Hi, we've got an integrator who is putting a driverless shuttle loop on one airport's car parks. They need a closed, battery-electric pod for four seated people, 320 kg with bags. It does 50 km/h and never has to turn round. We'd build 50 a year. The lane is theirs and it's fixed: 2.0 m between kerbs, curves down to 5 m radius on the centre line, ramps of 6%. A berth is 4.2 m long with 2.4 m of headroom, people board from one side, and it charges at 350 V DC from underneath. Whatever is open or turned, the pod stays under 1.7 m wide.

People bring cases, so I want a clear entrance at least 1 m wide, a floor no more than 450 mm off the road, and a 1.9 m adult stepping in without ducking. Lap belts for everyone, 11 kN per anchorage. If the power dies at full speed it has to stop by itself within 40 m on a dry, level road, and people must still be able to get out. It lives outdoors, -20 to 40 °C, rain included. The integrator connects its own control system, so the driving computer has to be reachable from the cabin without cutting bodywork loose. Their deck is planned around 880 kg empty, so please hold to that.

On money, aim for €90,000 a pod with bought-in units, and €120,000 for all the tooling together. We're a frame and panel shop with three welders and no big press, so don't count on either growing.

**Design reasoning**

**What the site fixes**

Four people and bags add 320 kg. My piece-by-piece sum for the empty pod is about 1,010 kg, so I size everything for 1,330 kg laden, not for the 1,200 kg that the brief implies. Taking off the wheels and what moves with them leaves about 2.8 kN of sprung load on each corner. I allow 1.5 times that, 4.2 kN, in a bump.

The pod runs either way, so both ends are alike, apart from two small sensor covers. That also halves the forming tools that the ends need.

**Boarding upright under a 2.4 m ceiling**

The battery lies flat between the sills. Eight 44 V, 50 Ah modules in series give 352 V and 17.6 kWh, and at 108 mm high they allow a threshold 385 mm above the road.

The roof is 2,081 mm high, so a door cut only into the side would end near the eave at 1,793 mm. That leaves about 1.4 m of height, and adults would duck. The door therefore takes its piece of roof with it. A wing hinged at the ridge would do this, but its lower edge is about 1.86 m from the hinge, too far for the lane when level and too high when raised. A plain slider would run into the wheel fairings.

I use two leaves that first swing out on a pair of 200 mm arms, then slide apart. The arms turn from 16.5° to 58.5° off vertical, which moves a leaf 114 mm out and 87 mm up. The cap then clears the roof at 2,169 mm. Each leaf slides 590 mm, and 1,171 mm stays clear between the edge seals.

A leaf with its carrier weighs about 42 kg. Fully out it asks 42 × 9.81 × 0.2 × sin 58.5° = 70 N m, against 90 N m from a self-locking worm gearmotor, even with no help from the gas spring. The slide motor gives 3 N m on a 20 mm pinion radius, or at most 150 N. A 31 kg leaf on a 6% slope needs 18 N plus friction.

**A 5 m curve between kerbs**

The wheelbase is 2,904 mm. The wheels turn about 19° inside and 17.5° outside before the fairings come close to the nose. Steering one axle would give 2,904 / tan 18° = 8.9 m, so both axles steer, which halves that to about 4.5 m. The nose is only 628 mm wide to leave the fairings room.

The fairings turn with the wheels. Fixed covers would have to enclose the whole swept space and would widen the body.

Each end has one electric rack rated at 4 kN. Turning a laden wheel on the spot takes about 0.7 × 3.26 kN × 0.13 m = 300 N m. The rack gives each wheel about 330 N m at the worse lock. A spring-applied brake holds the rack if its supply fails.

**Drive and brakes inside the wheel**

One motor per axle would need a gearbox and shafts that follow both steering and suspension, in the space between the towers where the 24 V units stand. I put a direct-drive motor in each wheel instead. A 6% ramp at 50 km/h asks about 980 N for slope and rolling plus 150 N for air, or 83 N m a wheel at 293 mm tyre radius. The motor is rated at 90 N m and peaks at 200.

Two taper roller bearings, 40 and 30 mm in bore, carry a tempered steel shaft that is also the wheel hub. Housing and cover are turned aluminium, which suits 200 sets a year without a casting tool.

Each wheel has a hydraulic caliper of 800 N m and a cable-pulled one of 300 N m. Springs pull the cables whenever their holding magnets lose power. Four wheels give 4 × 300 / 0.293 = 4.1 kN, or 3.1 m/s², which stops the pod from 50 km/h in 31 m. Braking only one axle this way would take 63 m.

Equal 240 mm wishbones give 50 mm of wheel travel each way. They are milled from plate, with reamed eyes and lined bronze bushes.

**A frame for three welders**

Pressed body sides are out without a press. A welded aluminium frame would save mass, but it costs more and loses strength beside every weld. The price aim decides for steel box sections, sawn, drilled in jigs and welded, with laser-cut plates between them.

The end rails lead each corner's load into the frame. Between suspension tower and outrigger each sees 4.2 kN × 0.50 m = 2.1 kN m. A 50 × 100 × 3 mm section has a modulus of 21.7 cm³, so the stress is 97 MPa, in S355. Pivot bores and door brackets are machined after welding, since jigs alone won't hold them in line.

**Skins that grow more than the frame**

A mould for one metre-long panel would take much of the tooling money. Roof domes, nose fronts and fairings are vacuum formed from ABS, and the flatter skins are cut and bent hot. Small shapes such as the sensor bezels are printed in nylon.

An ABS roof panel 1,136 mm long moves about 1.5 mm at each end against steel over 40 K. Rigid bonding would load the panel, so the skins lie on 4 mm beads of elastic adhesive, which also seal the seams. The fixed side uses the same large panes as the doors.

**Power, stopping and the integrator's access**

Inverters, converter and junction box stand under the benches behind aluminium covers. The bought-in modules, inverters, racks, brake units and sensors keep us out of making electronics, apart from a small encoder board and a stop board.

Two hard-wired loops run through both stop buttons. Either loop cuts wheel torque and releases the parking springs, while steering and service brakes keep their supply.

Leads to the wheels hang in free loops from frame to knuckle. Those from under the bench to computer and stop board rise behind the backrest. The backrest pulls off, its board has four screws, and behind it is a 460 mm wide opening to computer, stop board and sensor leads.

**Order of building and service**

The frame is welded, machined and coated first. The closed battery goes in from below on eight screws. Wishbones follow, then power units and noses. Each wheel corner is built on the bench and pinned on as one module. Floor and end walls, skins, doors and benches come last. Tip pins set each shut leaf before its latches are tightened.

**Check against the brief**

- **Seats, payload and speed:** four seats and 320 kg are met, and 50 km/h by calculation. A winding that just reaches 50 km/h at 350 V would drop to about 50 × 290 / 350 = 41 km/h on an empty battery's 290 V. The motors are therefore wound for 3,000°/s at 290 V, or 53 km/h on a loaded tyre's rolling radius of about 284 mm; the inverters hold the pod to 50. That winding takes a third more current, about 53 A at peak torque instead of 40, so the inverters are rated at 60 A. Speed is to be tested.
- **Length and height:** met at 3,714 mm and, with doors open, 2,169 mm.
- **Width:** met. It is about 1.49 m at full lock, 1.41 m with a door open and 1.51 m with both, under the 1.7 m.
- **Curve and lane:** met at about 4.5 m. On the 5 m curve the fairings sweep to 5.85 m, 0.15 m inside the kerb.
- **Ramp:** met. Slope and rolling take 72 of the rated 90 N m, and an estimated air drag at 50 km/h makes it 83.
- **Entrance:** met at 1,171 mm, with a 385 mm threshold and no roof over the door-side half of the floor between the jambs. A 1.9 m adult there reaches 2,285 mm, under the berth's 2.4 m. The fixed half has 1.59 m of height, so adults do duck on their way to the far seats.
- **Charging:** missed, though there is an underbody socket at each end. The eight modules stand at about 290 V when empty and need about 400 V to fill, and nothing on board changes the berth's 350 V, so a converter that steps both down and up has to go between each socket and its junction box. Its mass and room are to be worked out.
- **Stop without power:** 31 m by calculation once the brakes bite, which they must do within 0.6 s; to be tested.
- **Escape:** a handle and an outside knob free latches and door drive by cable. If the wheels are locked hard over, the turned fairings stop the leaves before they are fully open, which narrows the way out. The width left has to be worked out and tested, and the fairings made smaller if it won't pass an adult. An emergency hammer on the wall above each bench breaks the toughened fixed panes, which gives a second way out.
- **Belts:** all four seats have one. A 25 × 4 mm seat stay sees 110 MPa at 11 kN, but it holds only a buckle. The reels' plates are welded to 1.5 mm wheel arches, which must be worked out at 11 kN too; the anchorages are to be tested.
- **Weather:** to be tested. Lithium-ion cells mustn't be charged below 0 °C, and the battery has no heater yet, so one must be added for -20 °C.
- **Computer access:** met by hand, though the computer stands just beside the opening.
- **Empty mass:** missed, at about 1,010 kg against 880. The integrator must check the deck for 1,330 kg laden plus the charging converters and the battery's heater before any pod drives onto it. If it can't carry that, the frame has to be worked out again in aluminium, at a higher price; whether this saves the 130 kg of excess and the mass of these additions must be checked first.
- **Price and tooling:** not costed. Steel sections, matching ends and formed skins serve both. Price and tooling must be worked out against €90,000 and €120,000 before release, with the welding hours for 50 frames a year.

Some weak spots stay open. Each corner carries about 44 kg unsprung. Travel is short and there is no anti-roll bar. With 320 kg aboard the pod sinks more than 16 mm, onto its bump stops, so stiffer springs have to be worked out. The kingpins stand 120 mm inboard of the tyres' middle, which loads the steering under uneven braking, with up to 330 of the rack's 660 N m. The latches are rated units, but a whole door leaf has not been proved to UN R11. A shut leaf in its frame has to pass that test before anyone rides, and may need stronger striker lugs.

**Not yet fit for passengers or the deck**

The model that follows still lacks the charging converters and the battery's heater. They hold up its release, and so do the tests of leaf and belt anchorages, the costing and the answer on the deck.

design.py (build123d, millimetres) builds the pieces and their assembly, and ends with product, the parts list, where each made piece names the folder of its shop programs. Its other words: bodies: what moves as one, the first standing still; joins: how the copies of a body hold; joints: a tree, each at 0 in the pose drawn; stops: copies that meet at the end of a range; loops: pins that close a linkage; couples: gears, screws, belts and cables; rolls: how it runs on the floor; springs: their two ends; cables: drawn only; order: each copy with the way it comes from, and how far; show: about six seconds of the product at work; along: threaded on before the wire is fixed; bends: pressed aside as the other moves; carries: the load of its use; yearly: how many are made in a year; spec: the ratings, loads, sizes and flows of such a product; drives: what moves each axis; tools: tool points with their payload. Part 1 of 7:

FILE: design.py
"""Driverless four-seat transit pod: welded steel frame, four steered wheel motors, two sliding plug doors, formed skins.

x runs across (doors on +x), y along, z up. The ends are alike but for two sensor covers, and so are the four corners.
"""
import math
from functools import cache

from build123d import *


def sin(degrees):
    return math.sin(math.radians(degrees))


def cos(degrees):
    return math.cos(math.radians(degrees))


def tan(degrees):
    return math.tan(math.radians(degrees))


X, Y, Z = Vector(1, 0, 0), Vector(0, 1, 0), Vector(0, 0, 1)
BOTH = (1, -1)
UP = (Align.CENTER, Align.CENTER, Align.MIN)
PITCH = {3: 0.5, 4: 0.7, 5: 0.8, 6: 1, 8: 1.25, 10: 1.5, 12: 1.75, 20: 1.5, 30: 1.5}
CLEAR = {3: 3.4, 4: 4.5, 5: 5.5, 6: 6.6, 8: 9, 10: 11, 12: 12.5}
TAPPER, TAPPER_PILOT, TAPPER_CLEAR = 4.8, 3.8, 5.5

# ---- Outer shape. A run is a list of straights (length) and arcs (radius, angle, positive to the left).
HALF_W = 645
# Skins and glass are bonded to the frame on beads of elastic polyurethane, which take up its scatter and their own expansion
SKIN, LINER, BOND, GAP = 4, 3, 0.1, 2  # side skins and glass, inner trim, glue film, half a panel gap
BEAD, WIDE_BEAD, LINING_BEAD = (12, 4), 32, 6  # each fixed seam lies on one wide bead, which seals it
FRAME_INSET = SKIN + BEAD[1]
BELT_Z0, BELT_Z1 = 738, 860
SIDE_R, SIDE_A = 8000, 6.7
EAVE_X, EAVE_Z = HALF_W - SIDE_R * (1 - cos(SIDE_A)), BELT_Z1 + SIDE_R * sin(SIDE_A)
EAVE_R, CROWN_A, RIDGE = 290, 15, 60
EAVE_A = 90 - SIDE_A - CROWN_A
CROWN_R = (EAVE_X - RIDGE - EAVE_R * (cos(SIDE_A) - sin(CROWN_A))) / sin(CROWN_A)
ROOF = [(EAVE_R, EAVE_A), (CROWN_R, CROWN_A)]
ROOF_Z = EAVE_Z + EAVE_R * (cos(CROWN_A) - sin(SIDE_A)) + CROWN_R * (1 - cos(CROWN_A))
ROUND_Y, END_Y = 1120, 1140  # where the plan begins to curve; the seam between the sides and the ends
FLANK_A, CORNER_R, FRONT_R, FRONT_A = 28, 490, 720, 25.5
FLANK_R = (HALF_W - FRONT_R * sin(FRONT_A) - CORNER_R * (cos(FLANK_A) - sin(FRONT_A))) / (1 - cos(FLANK_A))
PLAN = [(FLANK_R, FLANK_A), (CORNER_R, 90 - FLANK_A - FRONT_A), (FRONT_R, FRONT_A)]
SEAM_A = 0.12
GLAZING_T, DOME_T, DOME_LEAN = 4, 4, 0.2
LIGHT_T, LIGHT_R0, LIGHT_R1 = 12, 566, 594
LIGHT_Z = EAVE_Z - LIGHT_T
GLAZING_Z1 = LIGHT_Z - 2 * GAP  # the glazing has an open joint above and below, to grow into
WINDOW, WINDOW_Z = (236, 80), 1641
BEZEL, BEZEL_Z, BEZEL_BACK = (292, 166, 55), 1651, 580
CAMERA_DEPTH, CAMERA_SCREW, CAMERA_FLANGE, CAMERA_GAP, CAMERA_GASKET = 70, 90, 10, 4, 6  # the foam gasket is squeezed from 6 to 4
RADAR_COVER, RADAR_Z, RADAR_BACK = (105, 105, 25), 985, 718
RADAR_PLAY = 0.25  # all round the printed cover in the glazing's opening, filled by its adhesive
SIDE_COVERS = {"upper": (275, 1565, 110, 115), "lower": (370, 1100, 100, 90)}
RADAR, RADAR_SCREWS = (80, 26), (28, 25)
# A sleeve passes through a box section's near wall, so that a sensor's screw clamps only the far one
CAMERA_SLEEVE, RADAR_SLEEVE, SLEEVE_WAY = (10, 20, 6.4), (10, 30, 5.3), 10.5
HOOD_Y, HOOD_R, HOOD_TOP_R, HOOD_Z, HOOD_T, HOOD_FLARE = 196, 94, 64, 2132, 2, 20
HOOD_RIM, HOOD_RIM_Y = (92, 93), 208  # the skirt ends in a low upright rim, not in a feather edge
NOSE_AXIS, NOSE_HALF, NOSE_T, NOSE_Y0 = 1073, 294, 3.3, 1625
NOSE_START, NOSE = (552, 112, 3), [(200, 67), (900, 22), (50, 42), 168]
HATCH_Z0, HATCH_Z1, NOSE_GAP, GRILLE_Z0 = 337, 487, 3, 615
CHEEK_T, CHEEK_DEPTH, CHEEK_ROUND = 20, 40, 10  # the rim of the nose is a piece of its own, not a return of the formed sheet
CHEEK_START, CHEEK = (NOSE_Y0, 131, 21), [(204, 47.5), (840, 23.5), (50, 44.5), 172]
CHEEK_SCREWS = [(1688, 205), (1765, 420), (1775, 570)]
SLATS, SLAT_PITCH, SLAT_T, SLAT_DEPTH, SLAT_R, STRUT_T = 7, 18, 8, 34, 690, 5
SLAT_PLAY = 0.6  # a slat is bonded to its slot's floor; the room above it takes the sheet's scatter and the paint
GRILLE_SIDE, GRILLE_SCREW_DEPTH, GRILLE_SCREW_ZS = (10, 78), 67, (652, 706)
LAMP_X0, NEAR_CAMERA = 202, (26, 11, 16)
ARCH_Y, ARCH_R, ARCH_T = 985, 432, 1.5
HEM_R, HEM_LEG = ARCH_T, 8  # an arch's foot is hemmed, so that no cut edge hangs free, and the hem is filled with seam sealer
PLUG_AT, PLUG_D = (850, 235), 50

# ---- Frame: box sections as (width, height, wall)
FRAME_X = HALF_W - FRAME_INSET
SILL, BEAM, RAIL, JOIST, MIDDLE_JOIST = (80, 140, 2), (60, 140, 2), (50, 100, 3), (30, 60, 1.5), (40, 60, 1.5)
TUBE, SPINE, TOWER, TOWER_BEAM, END_POST = (40, 40, 1.5), (60, 100, 1.5), (50, 100, 2), (60, 50, 3), (30, 30, 1.5)
BASE_Z = 170
SILL_TOP, RAIL_TOP = BASE_Z + SILL[1], BASE_Z + RAIL[1]
SILL_HALF, SILL_X, SILL_INNER = 980, FRAME_X - SILL[0] / 2, FRAME_X - SILL[0]
OUTRIGGER_Y = SILL_HALF - BEAM[0] / 2
JOIST_TOP, JOIST_HALF, JOIST_YS = SILL_TOP + JOIST[1], FRAME_X - TUBE[0], (0, 280, -280, 560, -560, 850, -850)
DOORWAY, HOOP_INSET, RIDGE_TAPE = 594, 68, (40, BEAD[1])
TIE, TIE_LAP = (60, 6), 60  # carries the outriggers' moment across the two end rails
HOOP_Y, POST_Y, END_HOOP_Y = DOORWAY + TUBE[0] / 2, 758, ROUND_Y - TUBE[0] / 2
CANT_A, WAIST_RAIL = 6.54, (20, 40, 1.5)  # the door side's cant rail is flush with the glass, so that rain runs off over it
RAIL_X, RAIL_Y0, RAIL_Y1 = 110, HOOP_Y + BEAM[0] / 2, 1730
RAIL_OUTER = RAIL_X + RAIL[0] / 2
TRUNK_X, TRUNK_D, TRUNK_Z, POWER_D = 52, 25, 240, 32  # the power lead's hole passes its plug
LANE_X, LANE_Z, LINK_X = 528, 270, -18  # a lane beside the battery for the latches' cables, and one for the link between the stop boards
PLATE_T, RING_T, DECK_T, TRAY_T, LID_T, BAY_T = 3, 2, 2, 1.5, 1.5, 2
OUTRIGGER_CAP_T, WELD_VENT = 4, 5  # the cap reaches over the end rail's round corner to its flat top
DECK_Z, DECK_Y = SILL_TOP + ARCH_R, ARCH_Y + ARCH_R
DECK_TOP = DECK_Z + DECK_T
WALL_X, WALL_Z0 = NOSE_HALF - ARCH_T, 130
WALL_HOLDS = [(1030, 230), (1030, 650)]  # with the cheek's holes, they hold a wall down while its edges are broken
WALL_WINDOW = (165, 500, 12)  # its edge toward the cabin from the axle, its top, and its corners' radius
EDGE_TRIM, EDGE_TRIM_LEGS = (2, 7), (200, 75)  # a rubber channel covers that corner of the window, where the knuckle's leads lie at full lock
TRAY_Y1, TRAY_TOP = 1310, RAIL_TOP + TRAY_T
BULKHEAD_Y, END_POST_X, BELT_RING, EAVE_RING = 1425, 300, (6, 35), (556, 584)
BULKHEAD_BACK, WALL_TAPE = BULKHEAD_Y + LINER, (24, 1)
BAR_Y = BULKHEAD_BACK + WALL_TAPE[1] + END_POST[0]
BACK_POST, BACK_TOP = (40, 50, 2), 1180  # stands on the tower beam behind each rib of a backrest, and bears 4.4 kN
GUTTER_INSET, GUTTER_W, GUTTER_T = 14, 46, 1.5  # under the seam between the sides and the ends; it drains over the belt ring
FLANGE = (2, 20)  # the glazing's upper and lower edge are bonded to it
CAMERA_TUBE, CAMERA_BEND = (20, 20, 1.5), 50
SEAT_Z, SEAT_RAIL_YS, SEAT_HALF = 697, (900, 1190), 440
ANCHOR_RAIL, STAY, STAY_LAP, STAY_HEEL = (40, 40, 3), (4, 25), 30, 17  # each belt anchorage bears 11 kN, forward and 45 degrees up
ANCHOR_BOLT, ANCHOR_HOLE, ANCHOR_PITCH = 11.1, 11.5, 1.27  # 7/16-20 UNF, as in UN R14
ANCHOR_AT, ANCHOR_T, ANCHOR_YS = (470, 1165, 712), 5, (1135, 1325)
BAY_TAB, BAY_TAB_ZS = (24, 30), (420, 640)
# A bumper beam behind each nose hatch stands on two tubes that fold at 33 kN together: 5 km/h laden takes 38 of the 65 mm before the rack
BUMPER, BUMPER_Y, BUMPER_Z, BUMPER_HALF, BUMPER_WING = (40, 80, 3), 1820, 462, 135, [(320, 20), 30]
CRUSH_TUBE, CRUSH_TRIGGER, BUMPER_LUG, BUMPER_LUG_L, BUMPER_SCREWS = (40, 40, 1.5), (16, 30), (8, 40), 60, (15, 45)
UNDERTRAY_SCREWS = [(s * x, y) for x, y in ((SILL_X, 530), (SILL_X, 800), (300, OUTRIGGER_Y)) for s in BOTH]

# ---- Wheels: tyre 145/80 R14 on a rim 14 x 4.5J, four bolts M12 x 1.5 with 60 degree cones on PCD 100
AXLE_Y, TYRE_X, HUB_Z, TYRE_W = 1452, 555, 293, 145
BEAD_R, RIM_W, RIM_OFFSET, WHEEL_PCD = 178, 114, 50, 100
CONE_R, WHEEL_BOLT_L, WHEEL_BOLT_PITCH = 10.5, 22, 1.5
SPOKE_DISH, SPOKE_T = 24, 10  # the spokes arch over the calipers
FAIRING_R, FAIRING_X0, FAIRING_SEAM, FAIRING_Z0 = 372, 423, 622, 60
FAIRING_DEPTH = FAIRING_SEAM - FAIRING_X0
SHELL_T, SHELL_CROWN, SHELL_ROUND, FACET = 4, 1400, 16, (237, 41)
NOSE_FACET = (304, 30)  # beyond the straps' ends, it keeps the shell off the nose's cheek at full lock and bump
CAP_T, CAP_SEAM, CAP = 3.5, 1, [(28, 70), (300, 12)]
CAP_HEADING = 180 - CAP[0][1] - CAP[1][1]
OPENING, NOTCH, LEAD_SIDE = (140, -165, 185), (336, 110), 160
INSERT, INSERT_AT, INSERT_DEPTH = (242, 46), (149, 22), 7
POST_R, POST_ANGLES, POST_D = 316, (27, 153, 207, 333), 20
STRAP, STRAP_ENDS, STRAP_FEET, SHELL_SCREW_R = (35, 35, 2), (88, 330), (100, 122), 280
KEY_WAY, BRASS_INSERT = 12, (7, 12)  # a hexagon key reaches the screws inside the strap

# ---- Suspension and steering
PIVOT_X, ARM_L, LOW_Z, UP_Z, BUMP_A = 160, 240, 200, 430, 12
ARM_T, EYE_W, ARM_NOSE, BLOCK = 32, 22, 17, (30, 30, 176)
# Braking puts 1350 N m into a lower pivot block: a doubler leads it into both flanges of the rail, and a strut ties the rails at each of its ends
DOUBLER_T, DOUBLER_WINDOW, DOUBLER_WINDOW_Z, STRUT_OFFSET = PIVOT_X - BLOCK[0] / 2 - RAIL_OUTER, (90, 34), 241, 70
EAR_T, EAR_ZS, EAR_JAW, EAR_PLAY = 5, (395, 485), 8, 0.2  # two ears lead an upper block's load into the tower's front and back wall
PIN_D, BUSH_D, BUSH_FLANGE, PRESS, PLAY, END_PLAY = 16, 20, 2, 0.05, 0.06, 0.1
PIN_TAP, PIN_WASHER = (8, 18), (24, 2, 8.4)  # a screw and an ISO 7093 washer at each end keep a pin in
YOKE_T, YOKE_X0, YOKE_X1, JAW = 40, 372, 453, (20, 20)
FORK, EYE_Y = YOKE_T / 2 + BUSH_FLANGE + END_PLAY, BLOCK[2] / 2 + BUSH_FLANGE + END_PLAY
KINGPIN_X, KINGPIN_D, KINGPIN_BUSH, THRUST = 435, 20, (25, 25), (36, 10)
PIN_FIT, KINGPIN_SEAL = 0.05, (31, 2.5)
YOKE_Z0, YOKE_Z1 = LOW_Z - JAW[0], UP_Z + JAW[0]
KNUCKLE_Z0, KNUCKLE_Z1 = LOW_Z + JAW[1] + BUSH_FLANGE + 2 * END_PLAY, UP_Z - JAW[1] - THRUST[1]
KNUCKLE_BOSS, KNUCKLE_WING, KNUCKLE_SCREWS = (25, 20), (56, 12), (42, 50)
ENCODER_WAY, PLUG_FREE = (33, 13), 14.6
DAMPER_ON_ARM, DAMPER_TOP, DAMPER_EYE, LUG_T = 185, (262, 660), (16, 39.8), 6
DAMPER_SEAT, SPRING_L, SPRING_D, SPRING_WIRE = 278, 152, 88, 12
BUMP_STOP, BUMP_GAP = (50, 60), 12  # it comes in after 16 mm at the wheel, and gives 26 before the damper is home
STEER_ARM, STEER_SCREWS, STEER_REACH = (24, 25), (78, 115), 185
BALL_R, BALL_HALF, ROD_END = 11, 13, (14, 10, 48)
TIE_ROD_D, TIE_ROD_SHORT, TIE_ROD_TAP = 18, 30, 24
RACK_BAR, RACK_BAR_Y, RACK_STROKE, RACK_SLIDER = (25, 15), AXLE_Y + 150, 57, 30
RACK_Y, RACK_Z, RACK_PLATE, RACK_FEET, TAB_SCREW = 1675, 320, (320, 86, 8), (147, 22), 18
STEER_TOP = HUB_Z + STEER_ARM[1] / 2

# ---- Wheel motor. Lengths run outward from the back of its cover.
MOTOR_X, MOTOR_R = 462, 146
COVER_FLANGE, COVER_T, RECESS = 11, 16, (42, 15)
STATOR_R, STATOR_BORE, STACK, WINDING = 132, 103, (28, 72), 10
ROTOR_R, ROTOR_BORE, ROTOR_FLANGE, ROTOR_SCREW_R, ROTOR_SCREW_ANGLES = 102, 90, 4, 95, range(0, 360, 60)
STATOR_KEY_R, STATOR_KEY_ANGLES = 129, (0, 120, 240)  # set screws reach into the stator, whose press fit slackens when the housing is hot
FRONT_WALL, NECK, WAIST_R, WAIST = (84, 92), (44, 114), 139, (32, 68)
HUB_WINDOW, SHAFT_HOLLOW = (57, 38), (32, 40)
REAR_BEARING, REAR_AT = (30, 55, 17), 16  # ISO 355 taper roller bearing 32006
FRONT_BEARING, FRONT_AT = (40, 68, 19), 88  # ISO 355 taper roller bearing 32008
CUP_FIT = 0.05  # P7 seats for the cups in aluminium
SETTING_RING, OUTER_ABUTMENT = (36, 46, 3, 8), 46  # 36 and 46 are the largest shoulders that the two cones allow
SEAL_D, SEAL_W, SEAT_D, SHAFT_END, NUT_W = 50, 7, 34, 8, 7
KEY, KEY_AT, KEY_SUNK = (10, 8, 40), 65, 5  # DIN 6885 A
DISC_T, DISC_R, RUBBED_T, PAD_R = 5, 120, 8, 86
CALIPER_W, CALIPER_L, PARKING_CALIPER_L, CALIPER_FOOT = 72, 96, 64, 10  # each side of the disc: 12 of pad, 20 of piston or cam and wall
DISC_RING = tuple(FRONT_WALL[1] + (CALIPER_W - s * RUBBED_T) / 2 for s in BOTH)
RIM_FACE = TYRE_X + RIM_OFFSET - MOTOR_X
FLANGE_R, FLANGE_T, PILOT_D = 68, 12, 54
FLANGE_AT = RIM_FACE - DISC_T - FLANGE_T
COVER_SCREW_R, COVER_SCREW_ANGLES = 140, range(15, 360, 60)
CALIPER_SCREWS, GLAND_AT, PARKING_A = (62, 122), -115, 90  # the service caliper stands on top, the parking caliper toward the cabin
CLIP_ANGLES, CLIP_REACH, CLIP_ZS, BRAKE_LEAD = (22, 85), 12, (22, 80), 6  # for hose and cable, from the top of the housing to either side
BOARD_T, SPACER = 1.6, (6, 10)
ENCODER_D, ENCODER_HOLE_R, ENCODER_ANGLES = 78, 33, (90, 210, 330)
STEER_X = MOTOR_X - STEER_ARM[0] / 2

# ---- Doors
DOOR_W, DOOR_Z0, SLIDE, CAP_TIP = 735, 315, 590, -12
STILE, LEAD_Y, TRAIL_Y, CAP_RIB_Y, EAVE_LAP = (25, 40, 2.5), 45, 712, 1034, 5
DOOR_WINDOW, DOOR_WINDOW_Z, LINING_BEAD_AT = (440, 1170, 50), 1075, 34
STILE_TRIM, STILE_TRIM_Z0, STILE_TRIM_SEAM = 66, 395, 450  # its foot stands higher, to clear the floor
# Hollow sponge seals, free height. Shut, each edge seal's bulb goes from 16 to 11.5 on its firm foot, the tip seal from 27 to 20, the cap
# seals from 60 to 44, the post seal from 9 to 6 and the sill seal from 14 to 10. Their hollows are not drawn
SEAL_WIDE, CAP_SEAL_WIDE, EDGE_SEAL, TIP_SEAL, CAP_SEAL, POST_SEAL, SILL_SEAL = 20, 22, 29.5, 27, 60, 9, 14
CARRIER, CARRIER_Y, CARRIER_Z0, CARRIER_BEND, CARRIER_SEAT = (40, 50), 682, 390, 300, (50, 1)
RAIL_BAR_T, RAIL_BAR_L, RAIL_Z, RAIL_TILT, RAIL_SHOULDER = 12, 690, 415, 6, (14, 3)
GUIDE, GUIDE_PITCH, GUIDE_SCREWS = (20, 17.5), 120, 5  # profile rail HGR20
GUIDE_BLOCK, BLOCK_SCREWS, BUFFER_D = (76, 44, 30), (18, 16), 12  # block HGH20CA
GUIDE_Y, GUIDE_L = CARRIER_Y - SLIDE / 2, SLIDE + GUIDE_BLOCK[0]
MODULE, TEETH, BACKLASH, RACK, RACK_L, RACK_OVER = 2, 20, 0.2, (16, 20), 650, 26
RACK_SCREWS, RACK_SCREW_AT = (-270, -90, 90, 270), 7.5
PITCH_R = MODULE * TEETH / 2
PINION_OVER = RACK_OVER + RACK[1] - MODULE + PITCH_R
SEAT_INSET = FRAME_INSET + STILE[0] + RAIL_BAR_T
CARRIER_INSET = SEAT_INSET + GUIDE_BLOCK[2] + CARRIER[0] / 2 - CARRIER_SEAT[1]
CARRIER_X = HALF_W - CARRIER_INSET
SWING_L, SWING_SHUT, SWING_OPEN, TIP_ZS = 200, 16.5, 58.5, (540, 1170)
SHIM = (22, 0.5, 16.2)  # DIN 988, picked from 0.1 to 1 to suit the bent bracket
# The tip pins are eccentric: each sets its arm 1.5 longer or shorter, which tilts the shut leaf 12 either way at the ridge
ECCENTRIC, TIP_HEAD, TIP_TAIL, SPANNER_HOLES = 1.5, 20, 12, (4, 6, 5.5)
SWING_W, SWING_T, SWING_END, SWING_HUB = 80 - 2 * (SHIM[1] + END_PLAY), 32, 18, 45
SWING_X = CARRIER_X - SWING_L * sin(SWING_SHUT)
SWING_ZS = [z + SWING_L * cos(SWING_SHUT) for z in TIP_ZS]
OUT, LIFT = SWING_L * (sin(SWING_OPEN) - sin(SWING_SHUT)), SWING_L * (cos(SWING_SHUT) - cos(SWING_OPEN))
BRACKET_T, BRACKET_H, BRACKET_BACK, BRACKET_LEG, BRACKET_SKIM = 6, 90, 41, 82, 0.5
BRACKET_HALF = CARRIER_Y - DOORWAY - TUBE[0]
PLUG_SCREWS = [(x, s * 35) for x in (38, 68) for s in BOTH]
SLIDE_SCREWS = (17, -33)
# A gas spring lifts each leaf a little more than its weight pulls: released, it swings out by itself
GAS_FOOT, GAS_HEAD, GAS_EYE, GAS_SPACER = (SWING_X, 810), (CARRIER_X, 1120), (16, 8), (12, 7, 8.2)
GAS_TUBE, GAS_ROD, GAS_STUD, GAS_LUG_T = (18, 250), (8, 215), (8, 16), 8
GAS_Y = (DOORWAY + TUBE[0] + CARRIER_Y - CARRIER[1] / 2) / 2
LATCH, LATCH_BACK, LATCH_SCREWS, LATCH_PLATE = (90, 44, 26), 70, (-45, 11), (76, 25, 10)
LATCH_PLATE_W, FLOAT_D, NUT_PLATE = 56, 17, (36, 48, 8)  # a latch floats 4 each way, and is screwed tight with the shut leaf's striker in its claw
LATCH_GUSSET = (55, 35, 4)  # two brace each latch plate that stands on edge, and lead its load into the corners of post or spine
CLAW_R, CLAW_H, CLAW_TURN, MOUTH_A = 17, 10, 90, 19
STRIKER, STRIKER_COLLAR, STRIKER_LUG = (12, 11), (18, 2), (40, 12, 15, 12)  # the lug's reach, nose radius, half foot and thickness
STRIKER_AT, STRIKER_INSET = LATCH[2] + CLAW_H + 4, FRAME_INSET + STILE[0] + STRIKER_LUG[0]
SILL_STRIKER_Y, RIDGE_STRIKER_Y, POST_STRIKER_Y, POST_STRIKER_A = 70, 42, 721, 3
SPINE_HOLE_YS, SPLITTER, RELEASE_LOCK, RELEASE_LOCK_AT = (64, 815), (90, 36, 44), (26, 45), 28
RELEASE_GUARD, POST_PLUG = (100, 50, 44), (5, 12)

FLOOR_T, FLOOR_SEAM, FLOOR_HALF = 12, JOIST_YS[3], SEAT_RAIL_YS[0] - TUBE[0] / 2 - 1
FLOOR_Z = JOIST_TOP + FLOOR_T
COVER_X = SWING_X - BRACKET_BACK - SKIN
PAN, PAN_T, PAN_Y1 = (890, 410, 60), 12, 1210
CUSHION, CUSHION_Y1 = (860, 365, 66), 1175
BACK, BACK_AT, BACK_TILT, BACK_BOARD_T, BACK_RIB_X, BACK_RIB_T = (860, 555, 60), (1270, 735), 14, 9, 250, 18
BACK_RIB_ZS, ARMREST, BACK_SEAM = (900, 1040), (150, 290, 40), 195
BACK_SCREWS, MANHOLE = (-180, 120), (230, 1150)  # behind the backrest a hand reaches computer, stop board and sensors
KICK_SCREW_ZS, COVER_SCREW_Y = (450, 610), 16
KICK_PAD, KICK_PAD_Z1 = (660, 60), 520
LEDGE, LEDGE_Z = (960, 30, 12), 1764
JAMB_SEAL, JAMB_SEAL_INSET, JAMB_SEAL_A = (8, 4), 62, 22
BUCKLE_X, SLEEVE_D, PAN_SCREW_X = 40, 18, 350
HEAD_PAD, HEAD_PAD_Z = (1000, 230, 20), 1400
HAMMER, HAMMER_AT = (150, 70), (430, 1620)  # on the far side, by the fixed panes and clear of the heads
SCREEN, SCREEN_Z, VESA = (600, 124, 28), 1850, 100
VENT, VENT_Z, PLENUM, PLENUM_HOSE_Y = (400, 40), 1736, (420, 165, 70), 1530
BUTTON_AT, DOOR_BUTTON_AT, RELEASE_AT = (820, 1300), (820, 1200), (820, 1080)
HANDLE, HANDLE_Y, HANDLE_ZS, HANDLE_SEAT, HANDLE_BOSS = (25, 55), 644, (1460, 1640), 16, (20, 85)
FOOT, FOOT_NOTCH, BENCH_SOCKET, BENCH_SOCKET_AT = (60, 110, 180), (45, 400, 520), (44, 58), (400, 590)
HEADLINER_INSET, HEADLINER_SKIP, HEADLINER_T = HOOP_INSET + TUBE[0], 10, 2

# ---- Battery of VDA 355 modules, and the electric units as (length, width, height)
PACK_HALF, PACK_WALL, PACK_BOLT_X, PACK_BOLT_YS, PACK_RAIL = 500, 430, 480, (-420, -140, 140, 420), (30, 10)
PACK_TOP = SILL_TOP - PACK_RAIL[1]
CELL, CELL_X, CELL_YS, CELL_RAIL = (355, 151, 108), 200, (-240, -80, 80, 240), (20, 15)
CELL_BOLTS, CELL_END = (170, 65), (15, 96)  # VDA 355: a bolt through each corner of the two end plates
CELL_LUG, PACK_UNIT, PACK_UNIT_Y = 10, (320, 120, 90), 410
LID_BAR, LID_SCREW_X, LID_SCREW_PITCH = (15, 15), 448, 130
PACK_PORTS, PORT_NECK = {"power": (TRUNK_X, 32), "signal": (-TRUNK_X, 22), "service": (CELL_X, 32)}, 14  # x and thread
CELL_Z = BASE_Z + PLATE_T + CELL_RAIL[1]
INVERTER, INVERTER_AT = (120, 190, 75), (210, 1100)
JUNCTION, JUNCTION_AT = (140, 110, 70), (0, 1070)
CONVERTER, CONVERTER_AT = (130, 110, 60), (0, 1250)
CHARGER, CHARGER_AT = (110, 110, 55), (0, 1250)
CHARGER_Z = BASE_Z - LINER + CHARGER[2]
COMPUTER, COMPUTER_AT = (160, 130, 70), (-328, 1555)
BRAKE_UNIT, BRAKE_UNIT_AT = (120, 100, 95), (210, 1252)
PARKING, PARKING_AT = (120, 100, 85), (-210, 1252)
DOOR_CONTACTOR, DOOR_CONTACTOR_AT = (84, 50, 45), (0, 1160)
SHELF, SHELF_Y = (200, 204), 1478  # battery and fuses stand lengthwise between the towers, behind all that a bump can crush; they lift out through the bay
BACKUP, BACKUP_AT = (150, 60, 95), (-42, SHELF_Y)
FUSE_BOX, FUSE_BOX_AT = (150, 60, 55), (42, SHELF_Y)
STOP_BOARD, STOP_BOARD_AT, STOP_BOARD_HOLES = (120, 130), (300, 1555), (55, 40)
CLIMATE, CLIMATE_Y, CLIMATE_SCREWS = (360, 140, 220), 1580, [(a * 90, b * 50) for a in BOTH for b in BOTH]
CLIMATE_FOOT, DUCT_D, RETURN, RETURN_X, DRAIN_AT = 6, 125, (60, 110), 140, (0, 1568)  # 70 litres of air a second
CASE_LUG, CASE_LUG_T, SOCKET = 8, 4, 12
RISER_Y, RISER_LANES = 1350, {"right": 160, "left": -125, "trunk": -TRUNK_X, "link": LINK_X, "button": 110, "parking": -160, "doors": 20, "lock": 200}
THIN_LEAD, THICK_LEAD, PACK_LEAD = 6, 9, 18
BAY_WAYS = {"pack": (TRUNK_X, 430), "trunk": (-TRUNK_X, TRUNK_Z), "link": (LINK_X, TRUNK_Z), "plug": (32, 610), "slide": (12, 570), "button": (110, 625), "bench": (55, 570),
            "lock": (RISER_LANES["lock"], 600)}
GROMMETS = {"pack": "Power grommet", **dict.fromkeys(("trunk", "link", "plug", "slide"), "Large grommet")}
DECK_GROMMETS = {"stop": (212, 1590), "light": (212, 1545), "computer": (-205, 1595), "climate": (-88, CLIMATE_Y), "near camera": (-135, 1732)}

# Keyed sockets on top of the units, as (x, y, diameter)
JUNCTION_SOCKETS = {"pack": (TRUNK_X, -25, 28), "climate": (-40, -25, 18), "right": (45, 30, 20), "left": (-45, 30, 20), "converter": (0, 30, 18), "charger": (0, -25, 20)}
INVERTER_SOCKETS = {"supply": (0, -15, 20), "phases": (0, 65, 22), "encoder": (-35, 30, 12), "control": (0, -65, 14), "24 V": (35, 65, 14)}
CONVERTER_SOCKETS = {"supply": (0, -30, 18), "out": (20, 25, 22)}
BACKUP_SOCKETS = {"out": (0, 16, 20)}
BRAKE_UNIT_SOCKETS = {"supply": (-40, 30, 16), "right": (40, -25, 12), "left": (-20, -30, 12)}
PARKING_SOCKETS = {"supply": (40, 30, 14), "hold": (40, -5, 12), "right": (20, -35, 12), "left": (-50, -10, 12)}
DOOR_CONTACTOR_SOCKETS = {"coils": (-32, 0, 14), "supply": (-12, 0, 14), "slide": (BAY_WAYS["slide"][0], 0, 14), "plug": (BAY_WAYS["plug"][0], 0, 14)}
COMPUTER_SOCKETS = {name: (60 - 40 * (k % 4), 30 - 60 * (k // 4), 14) for k, name in enumerate(("supply", "radar", "camera", "antenna", "climate", "trunk", "stop", "screen"))}
COMPUTER_SOCKETS.update({name: (x, 0, 14) for name, x in (("near camera", 0), ("right radar", 40), ("left radar", -40))})
FUSE_BOX_SOCKETS = {name: (26 * (k // 3 - 2), 19 * (1 - k % 3), 14) for k, name in enumerate((
    "converter", "charger", "brake", "parking", "doors", "right inverter", "backup", "left inverter", "bench", "computer", "light", "stop", "rack", "left lamp", "right lamp"))}
STOP_BOARD_PLUGS = {"supply": (40, 30), "button": (0, 30), "computer": (-38, 30), "right": (20, -32), "left": (-20, -32), "link": (-50, -14),
                    "lock": (-25, -55), "doors": (0, -55), "parking": (25, -55)}


# ======================================================================== sketch and feature helpers
def trace(start, run, inset=0):
    """The lines (two points) and arcs (three points) of a run from start (x, y, heading), shifted to its left by inset."""
    x, y, heading = start
    x, y, pieces = x - inset * sin(heading), y + inset * cos(heading), []
    for move in run:
        if isinstance(move, tuple):
            r, turn = math.copysign(move[0], move[1]) - inset, move[1]
            cx, cy = x - r * sin(heading), y + r * cos(heading)
            pieces.append([(cx + r * sin(heading + turn * k / 2), cy - r * cos(heading + turn * k / 2)) for k in range(3)])
            heading += turn
        else:
            pieces.append([(x, y), (x + move * cos(heading), y + move * sin(heading))])
        x, y = pieces[-1][-1]
    return pieces


def end_of(start, run, inset=0):
    return (*trace(start, run, inset)[-1][-1], start[2] + sum(m[1] for m in run if isinstance(m, tuple)))


def back(pieces):
    return [piece[::-1] for piece in pieces[::-1]]


def flipped(pieces):
    """The same pieces on the other side of x = 0, run backward."""
    return [[(-x, y) for x, y in piece] for piece in back(pieces)]


def draw(piece):
    return ThreePointArc(*piece) if len(piece) == 3 else Line(*piece)


def closed(*items):
    """A sketch whose outline runs through points, lines and arcs in turn."""
    pieces = [[item] if isinstance(item, tuple) else item for item in items]
    with BuildSketch() as sketch:
        with BuildLine():
            for piece, following in zip(pieces, pieces[1:] + pieces[:1]):
                if len(piece) > 1:
                    draw(piece)
                if math.dist(piece[-1], following[0]) > 1e-6:
                    Line(piece[-1], following[0])
        make_face()
    return sketch.sketch


def band(start, run, near, far):
    return closed(*trace(start, run, near), *back(trace(start, run, far)))


def rounded(points, radius):
    with BuildSketch() as sketch:
        add(closed(*points))
        fillet(sketch.vertices(), radius)
    return sketch.sketch


def broken(profile, size=0.5):
    """A counter-clockwise turning profile with a lead-in chamfer on each square outside corner."""
    points = []
    for a, b, c in zip(profile[-1:] + profile, profile, profile[1:] + profile[:1]):
        before, after = math.dist(a, b), math.dist(b, c)
        turn = ((b[0] - a[0]) * (c[1] - b[1]) - (b[1] - a[1]) * (c[0] - b[0])) / before / after
        if turn > 0.99 and b[0] > 0 and min(before, after) > 2 * size:
            points += [tuple(q + (p - q) * size / length for p, q in zip(other, b)) for other, length in ((a, before), (c, after))]
        else:
            points.append(b)
    return points


def at(point, way=Z, across=None):
    """The place whose z axis points along way."""
    return Plane(origin=point, x_dir=across, z_dir=way).location


def polar(radius, angle, z=0):
    return (radius * cos(angle), radius * sin(angle), z)


def rods(points, way, d, length, mode=Mode.ADD):
    with Locations(*[at(point, way) for point in points]):
        Cylinder(d / 2, length, align=UP, mode=mode)


def holes(points, way, d, depth):
    rods(points, way, d, depth, Mode.SUBTRACT)


def blind_taps(points, way, d, depth):
    holes(points, way, d, depth)
    holes(points, way, d - PITCH[d], depth + 2 * PITCH[d])


def brick(xs, ys, zs, mode=Mode.ADD):
    with Locations((sum(xs) / 2, sum(ys) / 2, sum(zs) / 2)):
        Box(abs(xs[1] - xs[0]), abs(ys[1] - ys[0]), abs(zs[1] - zs[0]), mode=mode)


def turned(*profile):
    with BuildPart() as part:
        revolve(Plane.XZ * closed(*profile), Axis.Z)
    return part.part


def mirrored(shape):
    with BuildPart() as part:
        mirror(shape, Plane.YZ)
    return part.part


def section(size):
    """A box section (width, height, wall), a flat bar (width, height) or a round bar (diameter,)."""
    with BuildSketch() as sketch:
        if len(size) == 3:
            w, h, wall = size
            RectangleRounded(w, h, 1.5 * wall)
            RectangleRounded(w - 2 * wall, h - 2 * wall, 0.5 * wall, mode=Mode.SUBTRACT)
        elif len(size) == 2:
            Rectangle(*size)
        else:
            Circle(size[0] / 2)
    return sketch.sketch


def length_of(size, length):
    """A sawn length along z, about its middle."""
    with BuildPart() as part:
        extrude(Plane.XY.offset(-length / 2) * section(size), length)
    return part.part


def bent(size, start, run, inset):
    """A section bent along a run in the xz plane; its width lies in that plane."""
    pieces = trace(start, run, inset)
    with BuildPart() as part:
        with BuildLine(Plane.XZ) as path:
            for piece in pieces:
                draw(piece)
        first = Plane(origin=(pieces[0][0][0], 0, pieces[0][0][1]), x_dir=(sin(start[2]), 0, -cos(start[2])), z_dir=(cos(start[2]), 0, sin(start[2])))
        sweep(first * section(size), path.wire())
    return part.part


def strip(start, run, near, far, length):
    """A skin or folded sheet: a band in the xz plane, drawn out along y about its middle."""
    with BuildPart() as part:
        extrude(Plane.XZ.offset(-length / 2) * band(start, run, near, far), length, dir=-Y)
    return part.part


def side_from(z):
    return (HALF_W, z, 90)


def side_run(z, angle=SIDE_A):
    return [BELT_Z1 - z, (SIDE_R, angle)]


def side_point(angle, inset):
    """The place on the side's arc at that angle: z inward, y up along the side."""
    x, z, _ = end_of(side_from(BELT_Z1), [(SIDE_R, angle)], inset) if angle <= SIDE_A else end_of(EAVE, [(EAVE_R, angle - SIDE_A)], inset)
    return at((x, 0, z), (-cos(angle), 0, -sin(angle)), -Y)


def case_screws(size, centre, z, turn=0):
    return [(centre[0] + x, centre[1] + y, z) for x, y, _ in (polar(s * (size[0] / 2 + CASE_LUG), turn) for s in BOTH)]


EAVE = (EAVE_X, EAVE_Z, 90 + SIDE_A)
PLAN_START = (HALF_W, 0, 90)  # pieces of an end have their origin at y = ROUND_Y
ARCH_START, ARCH = (ARCH_Y, BASE_Z, 90), [SILL_TOP - BASE_Z, (ARCH_R, -90)]
WHEEL_ARCH = ((DECK_Y, DECK_Z, 180), [(ARCH_R, 90), SILL_TOP - BASE_Z - HEM_R - ARCH_T, (HEM_R, 180), HEM_LEG], -ARCH_T, 0)


# ======================================================================== frame
TRAY_UNITS = [("Converter", CONVERTER, CONVERTER_AT), ("Brake unit", BRAKE_UNIT, BRAKE_UNIT_AT), ("Parking actuator", PARKING, PARKING_AT), ("Door contactor", DOOR_CONTACTOR, DOOR_CONTACTOR_AT),
              ("Junction box", JUNCTION, JUNCTION_AT), *[("Inverter", INVERTER, (s * INVERTER_AT[0], INVERTER_AT[1])) for s in BOTH]]
SHELF_UNITS, LENGTHWISE = [("Backup battery", BACKUP, BACKUP_AT), ("Fuse box", FUSE_BOX, FUSE_BOX_AT)], 90
TRAY_HOLES = [p for _, size, centre in TRAY_UNITS for p in case_screws(size, centre, 0)]
STOP_BOARD_POINTS = [(a * STOP_BOARD_HOLES[0], b * STOP_BOARD_HOLES[1], 0) for a in BOTH for b in BOTH]
SHELF_HOLES = [p for _, size, centre in SHELF_UNITS for p in case_screws(size, centre, 0, LENGTHWISE)]
RAIL_L, OUTRIGGER_L, RAIL_GAP = RAIL_Y1 - RAIL_Y0, SILL_INNER - RAIL_OUTER, 2 * RAIL_X - RAIL[0]
LEG_Z1 = SEAT_Z - TUBE[1]
RAIL_STRUT_YS, STRUT_SCREW_X = (OUTRIGGER_Y, AXLE_Y - STRUT_OFFSET, AXLE_Y + STRUT_OFFSET), 60
STRUT_SCREWS = [(s * STRUT_SCREW_X, y) for y in RAIL_STRUT_YS for s in BOTH]
TOWER_Z1 = DECK_Z - TOWER_BEAM[1]
TOWER_CAP_Z = TOWER_Z1 - PLATE_T
EAVE_RING_Z = GLAZING_Z1 - RING_T
FAR_RIB_Y = DOOR_W + GAP  # under the seam of the far side's two panes, so that it carries both edges
SHORT_CANT, FAR_CANT, LONG_CANT = ((a + TUBE[0] / 2, b - TUBE[0] / 2) for a, b in ((POST_Y, END_HOOP_Y), (FAR_RIB_Y, END_HOOP_Y), (0, FAR_RIB_Y)))
WAIST_Z, BELT_SEAM_Z = DECK_TOP + TUBE[1], BELT_Z1 - GAP
BACK_POST_Y = BULKHEAD_BACK + BACK_POST[1] / 2
CRUSH_X, CRUSH_Y = RAIL_GAP / 2 + BUMPER_LUG[0] + CRUSH_TUBE[0] / 2, (AXLE_Y + TOWER[1] / 2 + EAR_T, BUMPER_Y - BUMPER[0])

# Bent members as (section, start, run, inset)
FAR_RIB = (TUBE, side_from(SILL_TOP), side_run(SILL_TOP) + ROOF, FRAME_INSET + TUBE[0] / 2)
DOOR_HOOP = (TUBE, side_from(SILL_TOP), side_run(SILL_TOP) + ROOF + [RIDGE], HOOP_INSET + TUBE[0] / 2)
DOOR_POST = (TUBE, side_from(SILL_TOP), side_run(SILL_TOP), FRAME_INSET + TUBE[0] / 2)
END_HOOP = (TUBE, side_from(WAIST_Z), side_run(WAIST_Z) + ROOF + [2 * RIDGE] + (side_run(WAIST_Z) + ROOF)[::-1], FRAME_INSET + TUBE[0] / 2)
BELT_RAIL = (TUBE, (HALF_W, SHORT_CANT[0] - ROUND_Y, 90), [ROUND_Y - SHORT_CANT[0], *PLAN[:2], (FRONT_R, 2 * FRONT_A), *PLAN[1::-1], ROUND_Y - FAR_CANT[0]], FRAME_INSET + TUBE[0] / 2)
BUMPER_END = end_of((-BUMPER_HALF, BUMPER_Y, 180), BUMPER_WING)
BUMPER_BEAM = (BUMPER, (-BUMPER_END[0], BUMPER_END[1], 360 - BUMPER_END[2]), BUMPER_WING[::-1] + [2 * BUMPER_HALF] + BUMPER_WING, BUMPER[0] / 2)
CAMERA_Y, CAMERA_HALF = ROUND_Y + BEZEL_BACK - CAMERA_GAP - CAMERA_DEPTH, END_POST_X - END_POST[0] / 2
CAMERA_SIDE = [CAMERA_Y - BAR_Y + END_POST[0] - CAMERA_BEND - CAMERA_TUBE[0] / 2, (CAMERA_BEND + CAMERA_TUBE[0] / 2, 90)]
CAMERA_BRACKET = (CAMERA_TUBE, (CAMERA_HALF, BAR_Y - END_POST[0], 90), CAMERA_SIDE + [2 * (CAMERA_HALF - CAMERA_SIDE[1][0])] + CAMERA_SIDE[::-1], CAMERA_TUBE[0] / 2)
BELT_SKIP, EAVE_SKIP = math.degrees(math.asin((GUTTER_W + 1) / FLANK_R)), math.degrees(math.asin((GUTTER_W + 1) / EAVE_RING[1]))
BELT_FLANK = [(FLANK_R, FLANK_A - BELT_SKIP), PLAN[1]]
BELT_FLANGE = (FLANGE, end_of(PLAN_START, [(FLANK_R, BELT_SKIP)]), BELT_FLANK + [(FRONT_R, 2 * FRONT_A)] + BELT_FLANK[::-1], FRAME_INSET + FLANGE[0] / 2)
EAVE_FLANGE = (FLANGE, (*polar(EAVE_RING[1], EAVE_SKIP)[:2], 90 + EAVE_SKIP), [(EAVE_RING[1], 180 - 2 * EAVE_SKIP)], FLANGE[0] / 2)
OVER_ROOF = [(SIDE_R, SIDE_A), *ROOF, 2 * RIDGE, *ROOF[::-1], (SIDE_R, SIDE_A)]
GUTTER = (side_from(BELT_Z1), OVER_ROOF, GUTTER_INSET, GUTTER_INSET + GUTTER_T)
RADAR_Y, RADAR_ZS = BAR_Y - END_POST[0] / 2, [SIDE_COVERS["lower"][1] + s * RADAR_SCREWS[1] for s in BOTH]
END_POST_TOP, SPINE_Z = GLAZING_Z1 + 100, ROOF_Z - FRAME_INSET - SPINE[1] / 2
RIDGE_LATCH_A = math.degrees(math.asin((LATCH_PLATE[0] - RIDGE) / (CROWN_R - STRIKER_INSET)))
RIDGE_LATCH_Z = ROOF_Z - CROWN_R + (CROWN_R - STRIKER_INSET - BOND) * cos(RIDGE_LATCH_A)


def make_sill():
    with BuildPart() as part:
        add(length_of(SILL, 2 * SILL_HALF))
        holes([(0, -SILL[1] / 2, s * y) for _, y in UNDERTRAY_SCREWS[:4:2] for s in BOTH], Y, TAPPER_PILOT, SILL[2])
        holes([(-SILL[0] / 2, PLUG_AT[1] - BASE_Z - SILL[1] / 2, s * PLUG_AT[0]) for s in BOTH], X, 22.5, SILL[0])
    return part.part


def make_cross_beam():
    with BuildPart() as part:
        add(length_of(BEAM, 2 * SILL_INNER))
        for d, spots in ((POWER_D, [(TRUNK_X, TRUNK_Z)]), (TRUNK_D, [(-TRUNK_X, TRUNK_Z), (LANE_X, LANE_Z), (-LANE_X, LANE_Z)])):
            holes([(-BEAM[0] / 2, z - BASE_Z - BEAM[1] / 2, x) for x, z in spots], X, d, BEAM[0])
    return part.part


def make_outrigger():
    with BuildPart() as part:
        add(length_of(BEAM, OUTRIGGER_L))
        holes([(0, -BEAM[1] / 2, UNDERTRAY_SCREWS[4][0] - RAIL_OUTER - OUTRIGGER_L / 2)], Y, TAPPER_PILOT, BEAM[2])
    return part.part


def make_outrigger_cap():
    """Closes the outrigger's end where it stands above the end rail, and ties its webs to the rail's top"""
    with BuildPart() as part:
        Box(BEAM[0], SILL_TOP - RAIL_TOP, OUTRIGGER_CAP_T, align=UP)
    return part.part


def make_end_rail():
    return length_of(RAIL, RAIL_L)


def make_rail_tie():
    return length_of(TIE, 2 * (RAIL_OUTER + TIE_LAP))


def make_rail_strut():
    with BuildPart() as part:
        add(length_of(TIE, RAIL_GAP))
        holes([(0, -TIE[1] / 2, s * STRUT_SCREW_X) for s in BOTH], Y, 4, TIE[1])
    return part.part


def make_charger_bar():
    with BuildPart() as part:
        add(length_of(TIE, RAIL_GAP))
        holes([(0, -TIE[1] / 2, x) for x, _, _ in case_screws(CHARGER, CHARGER_AT, 0)], Y, 5, TIE[1])
    return part.part


def make_joist():
    return length_of(JOIST, 2 * JOIST_HALF)


def make_middle_joist():
    """The nut plates of the two sill latches lie inside it."""
    with BuildPart() as part:
        add(length_of(MIDDLE_JOIST, 2 * JOIST_HALF))
        height, reach = STILE_Z0 + HALF_STILE - SILL_TOP - JOIST[1] / 2, HALF_W - STRIKER_INSET + LATCH_SCREWS[0]
        holes([(-MIDDLE_JOIST[0] / 2, height + s * LATCH_SCREWS[1], reach) for s in BOTH], X, FLOAT_D, MIDDLE_JOIST[0])
    return part.part


def make_battery_rail():
    with BuildPart() as part:
        add(length_of(PACK_RAIL, 2 * PACK_BOLT_YS[-1] + PACK_RAIL[0]))
        holes([(0, -PACK_RAIL[1] / 2, y) for y in PACK_BOLT_YS], Y, 8, PACK_RAIL[1])
    return part.part


def make_tower():
    return length_of(TOWER, TOWER_CAP_Z - RAIL_TOP)


def make_tower_cap():
    """Closes the tower under the narrower beam, which then covers its vent"""
    with BuildPart() as part:
        with BuildSketch():
            RectangleRounded(*TOWER[:2], 1.5 * TOWER[2])
        extrude(amount=PLATE_T)
        holes([(0, 0, 0)], Z, WELD_VENT, PLATE_T)
    return part.part


def make_tower_beam():
    return length_of(TOWER_BEAM, 2 * WALL_X)


def make_pivot_block():
    """The pin is the z axis, and the side at -x is welded on."""
    with BuildPart() as part:
        Box(*BLOCK)
        holes([(0, 0, -BLOCK[2] / 2)], Z, PIN_D + PIN_FIT, BLOCK[2])
        holes([(0, BLOCK[1] / 2, 0)], -Y, 6, BLOCK[1] / 2)
    return part.part


def make_rail_doubler():
    """Welded all round and in its window, and along the corners of both flanges. Sketched in y and z."""
    with BuildPart() as part:
        with BuildSketch():
            with Locations((0, BASE_Z + RAIL[1] / 2)):
                Rectangle(BLOCK[2], RAIL[1])
            with Locations((0, DOUBLER_WINDOW_Z)):
                SlotOverall(*DOUBLER_WINDOW, mode=Mode.SUBTRACT)
        extrude(amount=DOUBLER_T)
    return part.part


def make_pivot_ear():
    """Lapped on a tower; its jaws take the upper pivot block. Sketched in x and z."""
    seat, tip, mouth = PIVOT_X - BLOCK[0] / 2, PIVOT_X + BLOCK[0] / 2, BLOCK[1] / 2 + EAR_PLAY
    low, high = ([(RAIL_GAP / 2, z), (RAIL_OUTER, z), (tip, UP_Z - s * (mouth + EAR_JAW)), (tip, UP_Z - s * mouth), (seat, UP_Z - s * mouth)] for s, z in zip(BOTH, EAR_ZS))
    with BuildPart() as part:
        extrude(closed(*low, *high[::-1]), EAR_T)
    return part.part


def make_bumper_lug():
    with BuildPart() as part:
        brick((-BUMPER_LUG[0] / 2, BUMPER_LUG[0] / 2), (-BUMPER_LUG[1] / 2, BUMPER_LUG[1] / 2), (0, BUMPER_LUG_L))
        holes([(-BUMPER_LUG[0] / 2, 0, z) for z in BUMPER_SCREWS], X, 6, BUMPER_LUG[0])
    return part.part

def make_crush_tube():
    """Its foot, z = 0, bears on the tower's ear, and its wall at -x is screwed to the lug. The cross hole at its head starts the folding."""
    half, length = CRUSH_TUBE[0] / 2, CRUSH_Y[1] - CRUSH_Y[0]
    with BuildPart() as part:
        extrude(section(CRUSH_TUBE), length)
        holes([(-half, 0, z) for z in BUMPER_SCREWS], X, CLEAR[6], CRUSH_TUBE[2])
        holes([(half, 0, z) for z in BUMPER_SCREWS], -X, KEY_WAY, CRUSH_TUBE[2])
        holes([(-half, 0, length - CRUSH_TRIGGER[1])], X, CRUSH_TRIGGER[0], CRUSH_TUBE[0])
    return part.part


def make_bumper_beam():
    return bent(*BUMPER_BEAM)


def make_damper_lug():
    r, top = DAMPER_EYE[0], TOWER_Z1 - DAMPER_TOP[1]
    with BuildPart() as part:
        extrude(closed((-r - 12, top), [(-r, 0), (0, -r), (r, 0)], (r + 12, top)), LUG_T)
        holes([(0, 0, 0)], Z, CLEAR[12], LUG_T)
    return part.part


def make_rack_plate():
    with BuildPart() as part:
        with BuildSketch():
            RectangleRounded(*RACK_PLATE[:2], 8)
            RectangleRounded(RAIL_GAP, 2 * RACK_FEET[1], 12, mode=Mode.SUBTRACT)
        extrude(amount=RACK_PLATE[2])
        holes([(a * RACK_FEET[0], b * RACK_FEET[1], 0) for a in BOTH for b in BOTH], Z, 8, RACK_PLATE[2])
    return part.part


def make_nose_shelf():
    with BuildPart() as part:
        with BuildSketch():
            RectangleRounded(*SHELF, 6)
            with Locations(*[(s * RAIL_X, AXLE_Y - SHELF_Y) for s in BOTH]):
                Rectangle(TOWER[0] + 1, TOWER[1] + 1, mode=Mode.SUBTRACT)
        extrude(amount=TRAY_T)
        holes([(DRAIN_AT[0], DRAIN_AT[1] - SHELF_Y, 0)], Z, 14, TRAY_T)
        holes([(x, y - SHELF_Y, 0) for x, y, _ in SHELF_HOLES], Z, CLEAR[5], TRAY_T)
    return part.part


def make_tray():
    with BuildPart() as part:
        brick((-WALL_X, WALL_X), (0, TRAY_Y1 - ARCH_Y), (0, TRAY_T))
        holes([(x, y - ARCH_Y, 0) for x, y, _ in TRAY_HOLES], Z, CLEAR[5], TRAY_T)
    return part.part


def back_post_ways():
    """Each post leans on its window's outer edge, and is welded along it."""
    with BuildSketch() as sketch, Locations(*[(s * BACK_RIB_X, BACK_POST_Y - ROUND_Y - 0.5) for s in BOTH]):
        Rectangle(BACK_POST[0] + 1, BACK_POST[1] + 1)
    return sketch.sketch


def make_deck():
    edge = trace(PLAN_START, PLAN, FRAME_INSET)
    with BuildPart() as part:
        extrude(closed(*edge, *flipped(edge)), DECK_T)
        brick((-HALF_W, HALF_W), (-1, DECK_Y - ROUND_Y), (0, DECK_T), Mode.SUBTRACT)
        holes([(x, y - ROUND_Y, 0) for x, y, _ in case_screws(COMPUTER, COMPUTER_AT, 0)], Z, CLEAR[5], DECK_T)
        holes([(STOP_BOARD_AT[0] + x, STOP_BOARD_AT[1] + y - ROUND_Y, 0) for x, y, _ in STOP_BOARD_POINTS], Z, 3, DECK_T)
        holes([(x, CLIMATE_Y + y - ROUND_Y, 0) for x, y in CLIMATE_SCREWS], Z, CLEAR[6], DECK_T)
        holes([(0, CLIMATE_Y - ROUND_Y, 0)], Z, DUCT_D + 2, DECK_T)
        holes([(x, y - ROUND_Y, 0) for x, y in DECK_GROMMETS.values()], Z, TRUNK_D, DECK_T)
        with BuildSketch(), Locations(*[(s * RETURN_X, CLIMATE_Y - ROUND_Y) for s in BOTH]):  # the cabin's air returns to the climate unit
            RectangleRounded(*RETURN, 10)
        extrude(amount=DECK_T, mode=Mode.SUBTRACT)
        extrude(back_post_ways(), DECK_T, mode=Mode.SUBTRACT)
    return part.part


def make_wheel_wall():
    """The black side of the nose, with a window for wishbones, coil-over, tie rod and leads. Sketched in y and z."""
    front, (reach, top, corner) = trace(CHEEK_START, CHEEK, 14), WALL_WINDOW
    window = [(-reach, 150), (125, 150), (125, 230), (205, 270), (205, 380), (135, top), (60, top), (60, 680), (-60, 680), (-60, top), (-reach, top)]
    with BuildPart() as part:
        extrude(closed((ARCH_Y, BASE_Z), (AXLE_Y - 250, WALL_Z0), (NOSE_Y0 - 30, WALL_Z0), *front, (front[-1][-1][0] - 18, DECK_Z), (DECK_Y - 110, DECK_Z), (PAN_Y1 + 5, SEAT_Z), (ARCH_Y, SEAT_Z)), ARCH_T)
        extrude(rounded([(AXLE_Y + y, z) for y, z in window], corner), ARCH_T, mode=Mode.SUBTRACT)
        holes([(y, z, 0) for y, z in CHEEK_SCREWS + WALL_HOLDS], Z, TAPPER_PILOT, ARCH_T)
        holes([(y, z, 0) for y, z in GRILLE_SCREWS], Z, TAPPER_CLEAR, ARCH_T)
    return part.part


def make_edge_trim():
    """Sketched in y and z, as it sits on its wall."""
    (reach, top, corner), (wall, depth), (upright, level_leg) = WALL_WINDOW, EDGE_TRIM, EDGE_TRIM_LEGS
    edge = ((AXLE_Y - reach, top - corner - upright, 90), [upright, (corner, -90), level_leg])
    with BuildPart() as part:
        extrude(Plane.XY.offset(-wall) * band(*edge, -wall, depth), ARCH_T + 2 * wall, dir=Z)
        extrude(band(*edge, 0, depth), ARCH_T, dir=Z, mode=Mode.SUBTRACT)
    return part.part


def make_wheel_arch_right():
    edge = trace((HALF_W, ROUND_Y, 90), PLAN[:1], SKIN + 1)
    with BuildPart() as part:
        extrude(Plane.YZ.offset(NOSE_HALF) * band(*WHEEL_ARCH), HALF_W - NOSE_HALF, dir=X)
        extrude(closed((0, 0), (edge[0][0][0], 0), *edge, (0, edge[-1][-1][1])), BELT_Z1, mode=Mode.INTERSECT)
    return part.part


def make_wheel_arch_left():
    return mirrored(make_wheel_arch_right())


def ring_plate(outer, inner):
    """A flat ring round one end, with a bar across it that the end posts carry."""
    with BuildPart() as part:
        with BuildSketch():
            add(closed(*outer, *flipped(outer)))
            with Locations((0, BAR_Y - ROUND_Y + END_POST[0] / 2)):
                Rectangle(2 * HALF_W, END_POST[0], mode=Mode.INTERSECT)
            add(closed(*outer, *flipped(outer), *back(inner + flipped(inner))))
        extrude(amount=RING_T)
    return part.part


def make_belt_ring():
    with BuildPart() as part:
        add(ring_plate(*[trace(PLAN_START, PLAN, inset) for inset in BELT_RING]))
        extrude(back_post_ways(), RING_T, mode=Mode.SUBTRACT)
    return part.part


def make_eave_ring():
    with BuildPart() as part:
        add(ring_plate(*[trace((r, 0, 90), [(r, 90)]) for r in EAVE_RING[::-1]]))
        for s in BOTH:
            brick((s * (EAVE_X - GUTTER_INSET - 3), s * HALF_W), (0, GUTTER_W + 1), (0, RING_T), Mode.SUBTRACT)
    return part.part


def make_end_post():
    """A side radar is screwed to its wall at +x."""
    half, wall, mid = END_POST[0] / 2, END_POST[2], (DECK_TOP + END_POST_TOP) / 2
    with BuildPart() as part:
        add(length_of(END_POST, END_POST_TOP - DECK_TOP))
        holes([(half, 0, z - mid) for z in RADAR_ZS], -X, CLEAR[5], wall)
        holes([(-half, 0, z - mid) for z in RADAR_ZS], X, SLEEVE_WAY, wall)
    return part.part


def make_back_post():
    """A backrest's rib is screwed to its wall at -y. The side radar's screws pass through it."""
    (width, depth, wall), mid = BACK_POST, (DECK_Z + BACK_TOP) / 2
    with BuildPart() as part:
        add(length_of(BACK_POST, BACK_TOP - DECK_Z))
        holes([(0, -depth / 2, z - mid) for z in BACK_RIB_ZS], Y, TAPPER_CLEAR, wall)
        holes([(0, depth / 2, z - mid) for z in BACK_RIB_ZS], -Y, KEY_WAY, wall)
        holes([(-width / 2, RADAR_Y - BACK_POST_Y, z - mid) for z in RADAR_ZS], X, KEY_WAY, width)
    return part.part


def make_belt_flange():
    return bent(*BELT_FLANGE)


def make_eave_flange():
    return bent(*EAVE_FLANGE)


def make_gutter():
    return strip(*GUTTER, GUTTER_W)


def make_camera_bracket():
    with BuildPart() as part:
        add(bent(*CAMERA_BRACKET))
        holes([(s * CAMERA_SCREW, 0, CAMERA_Y) for s in BOTH], -Z, CLEAR[6], CAMERA_TUBE[2])
        holes([(s * CAMERA_SCREW, 0, CAMERA_Y - CAMERA_TUBE[0]) for s in BOTH], Z, SLEEVE_WAY, CAMERA_TUBE[2])
    return part.part


def make_far_rib():
    return bent(*FAR_RIB)


def make_door_hoop():
    return bent(*DOOR_HOOP)


def make_door_post():
    return bent(*DOOR_POST)


def make_end_hoop():
    return bent(*END_HOOP)


def make_belt_rail():
    return bent(*BELT_RAIL)


def make_spine():
    """The cables of the ridge latches run inside it."""
    with BuildPart() as part:
        add(length_of(SPINE, 2 * SHORT_CANT[1]))
        holes([(-SPINE[0] / 2, RIDGE_LATCH_Z - SPINE_Z, s * y) for y in SPINE_HOLE_YS for s in BOTH], X, TRUNK_D, SPINE[2])
    return part.part


def make_short_cant_rail():
    return length_of(TUBE, SHORT_CANT[1] - SHORT_CANT[0])


def make_far_cant_rail():
    return length_of(TUBE, FAR_CANT[1] - FAR_CANT[0])


def make_waist_rail():
    return length_of(WAIST_RAIL, SHORT_CANT[1] - SHORT_CANT[0])


def make_far_waist_rail():
    return length_of(WAIST_RAIL, FAR_CANT[1] - FAR_CANT[0])


def make_long_cant_rail():
    return length_of(TUBE, LONG_CANT[1] - LONG_CANT[0])
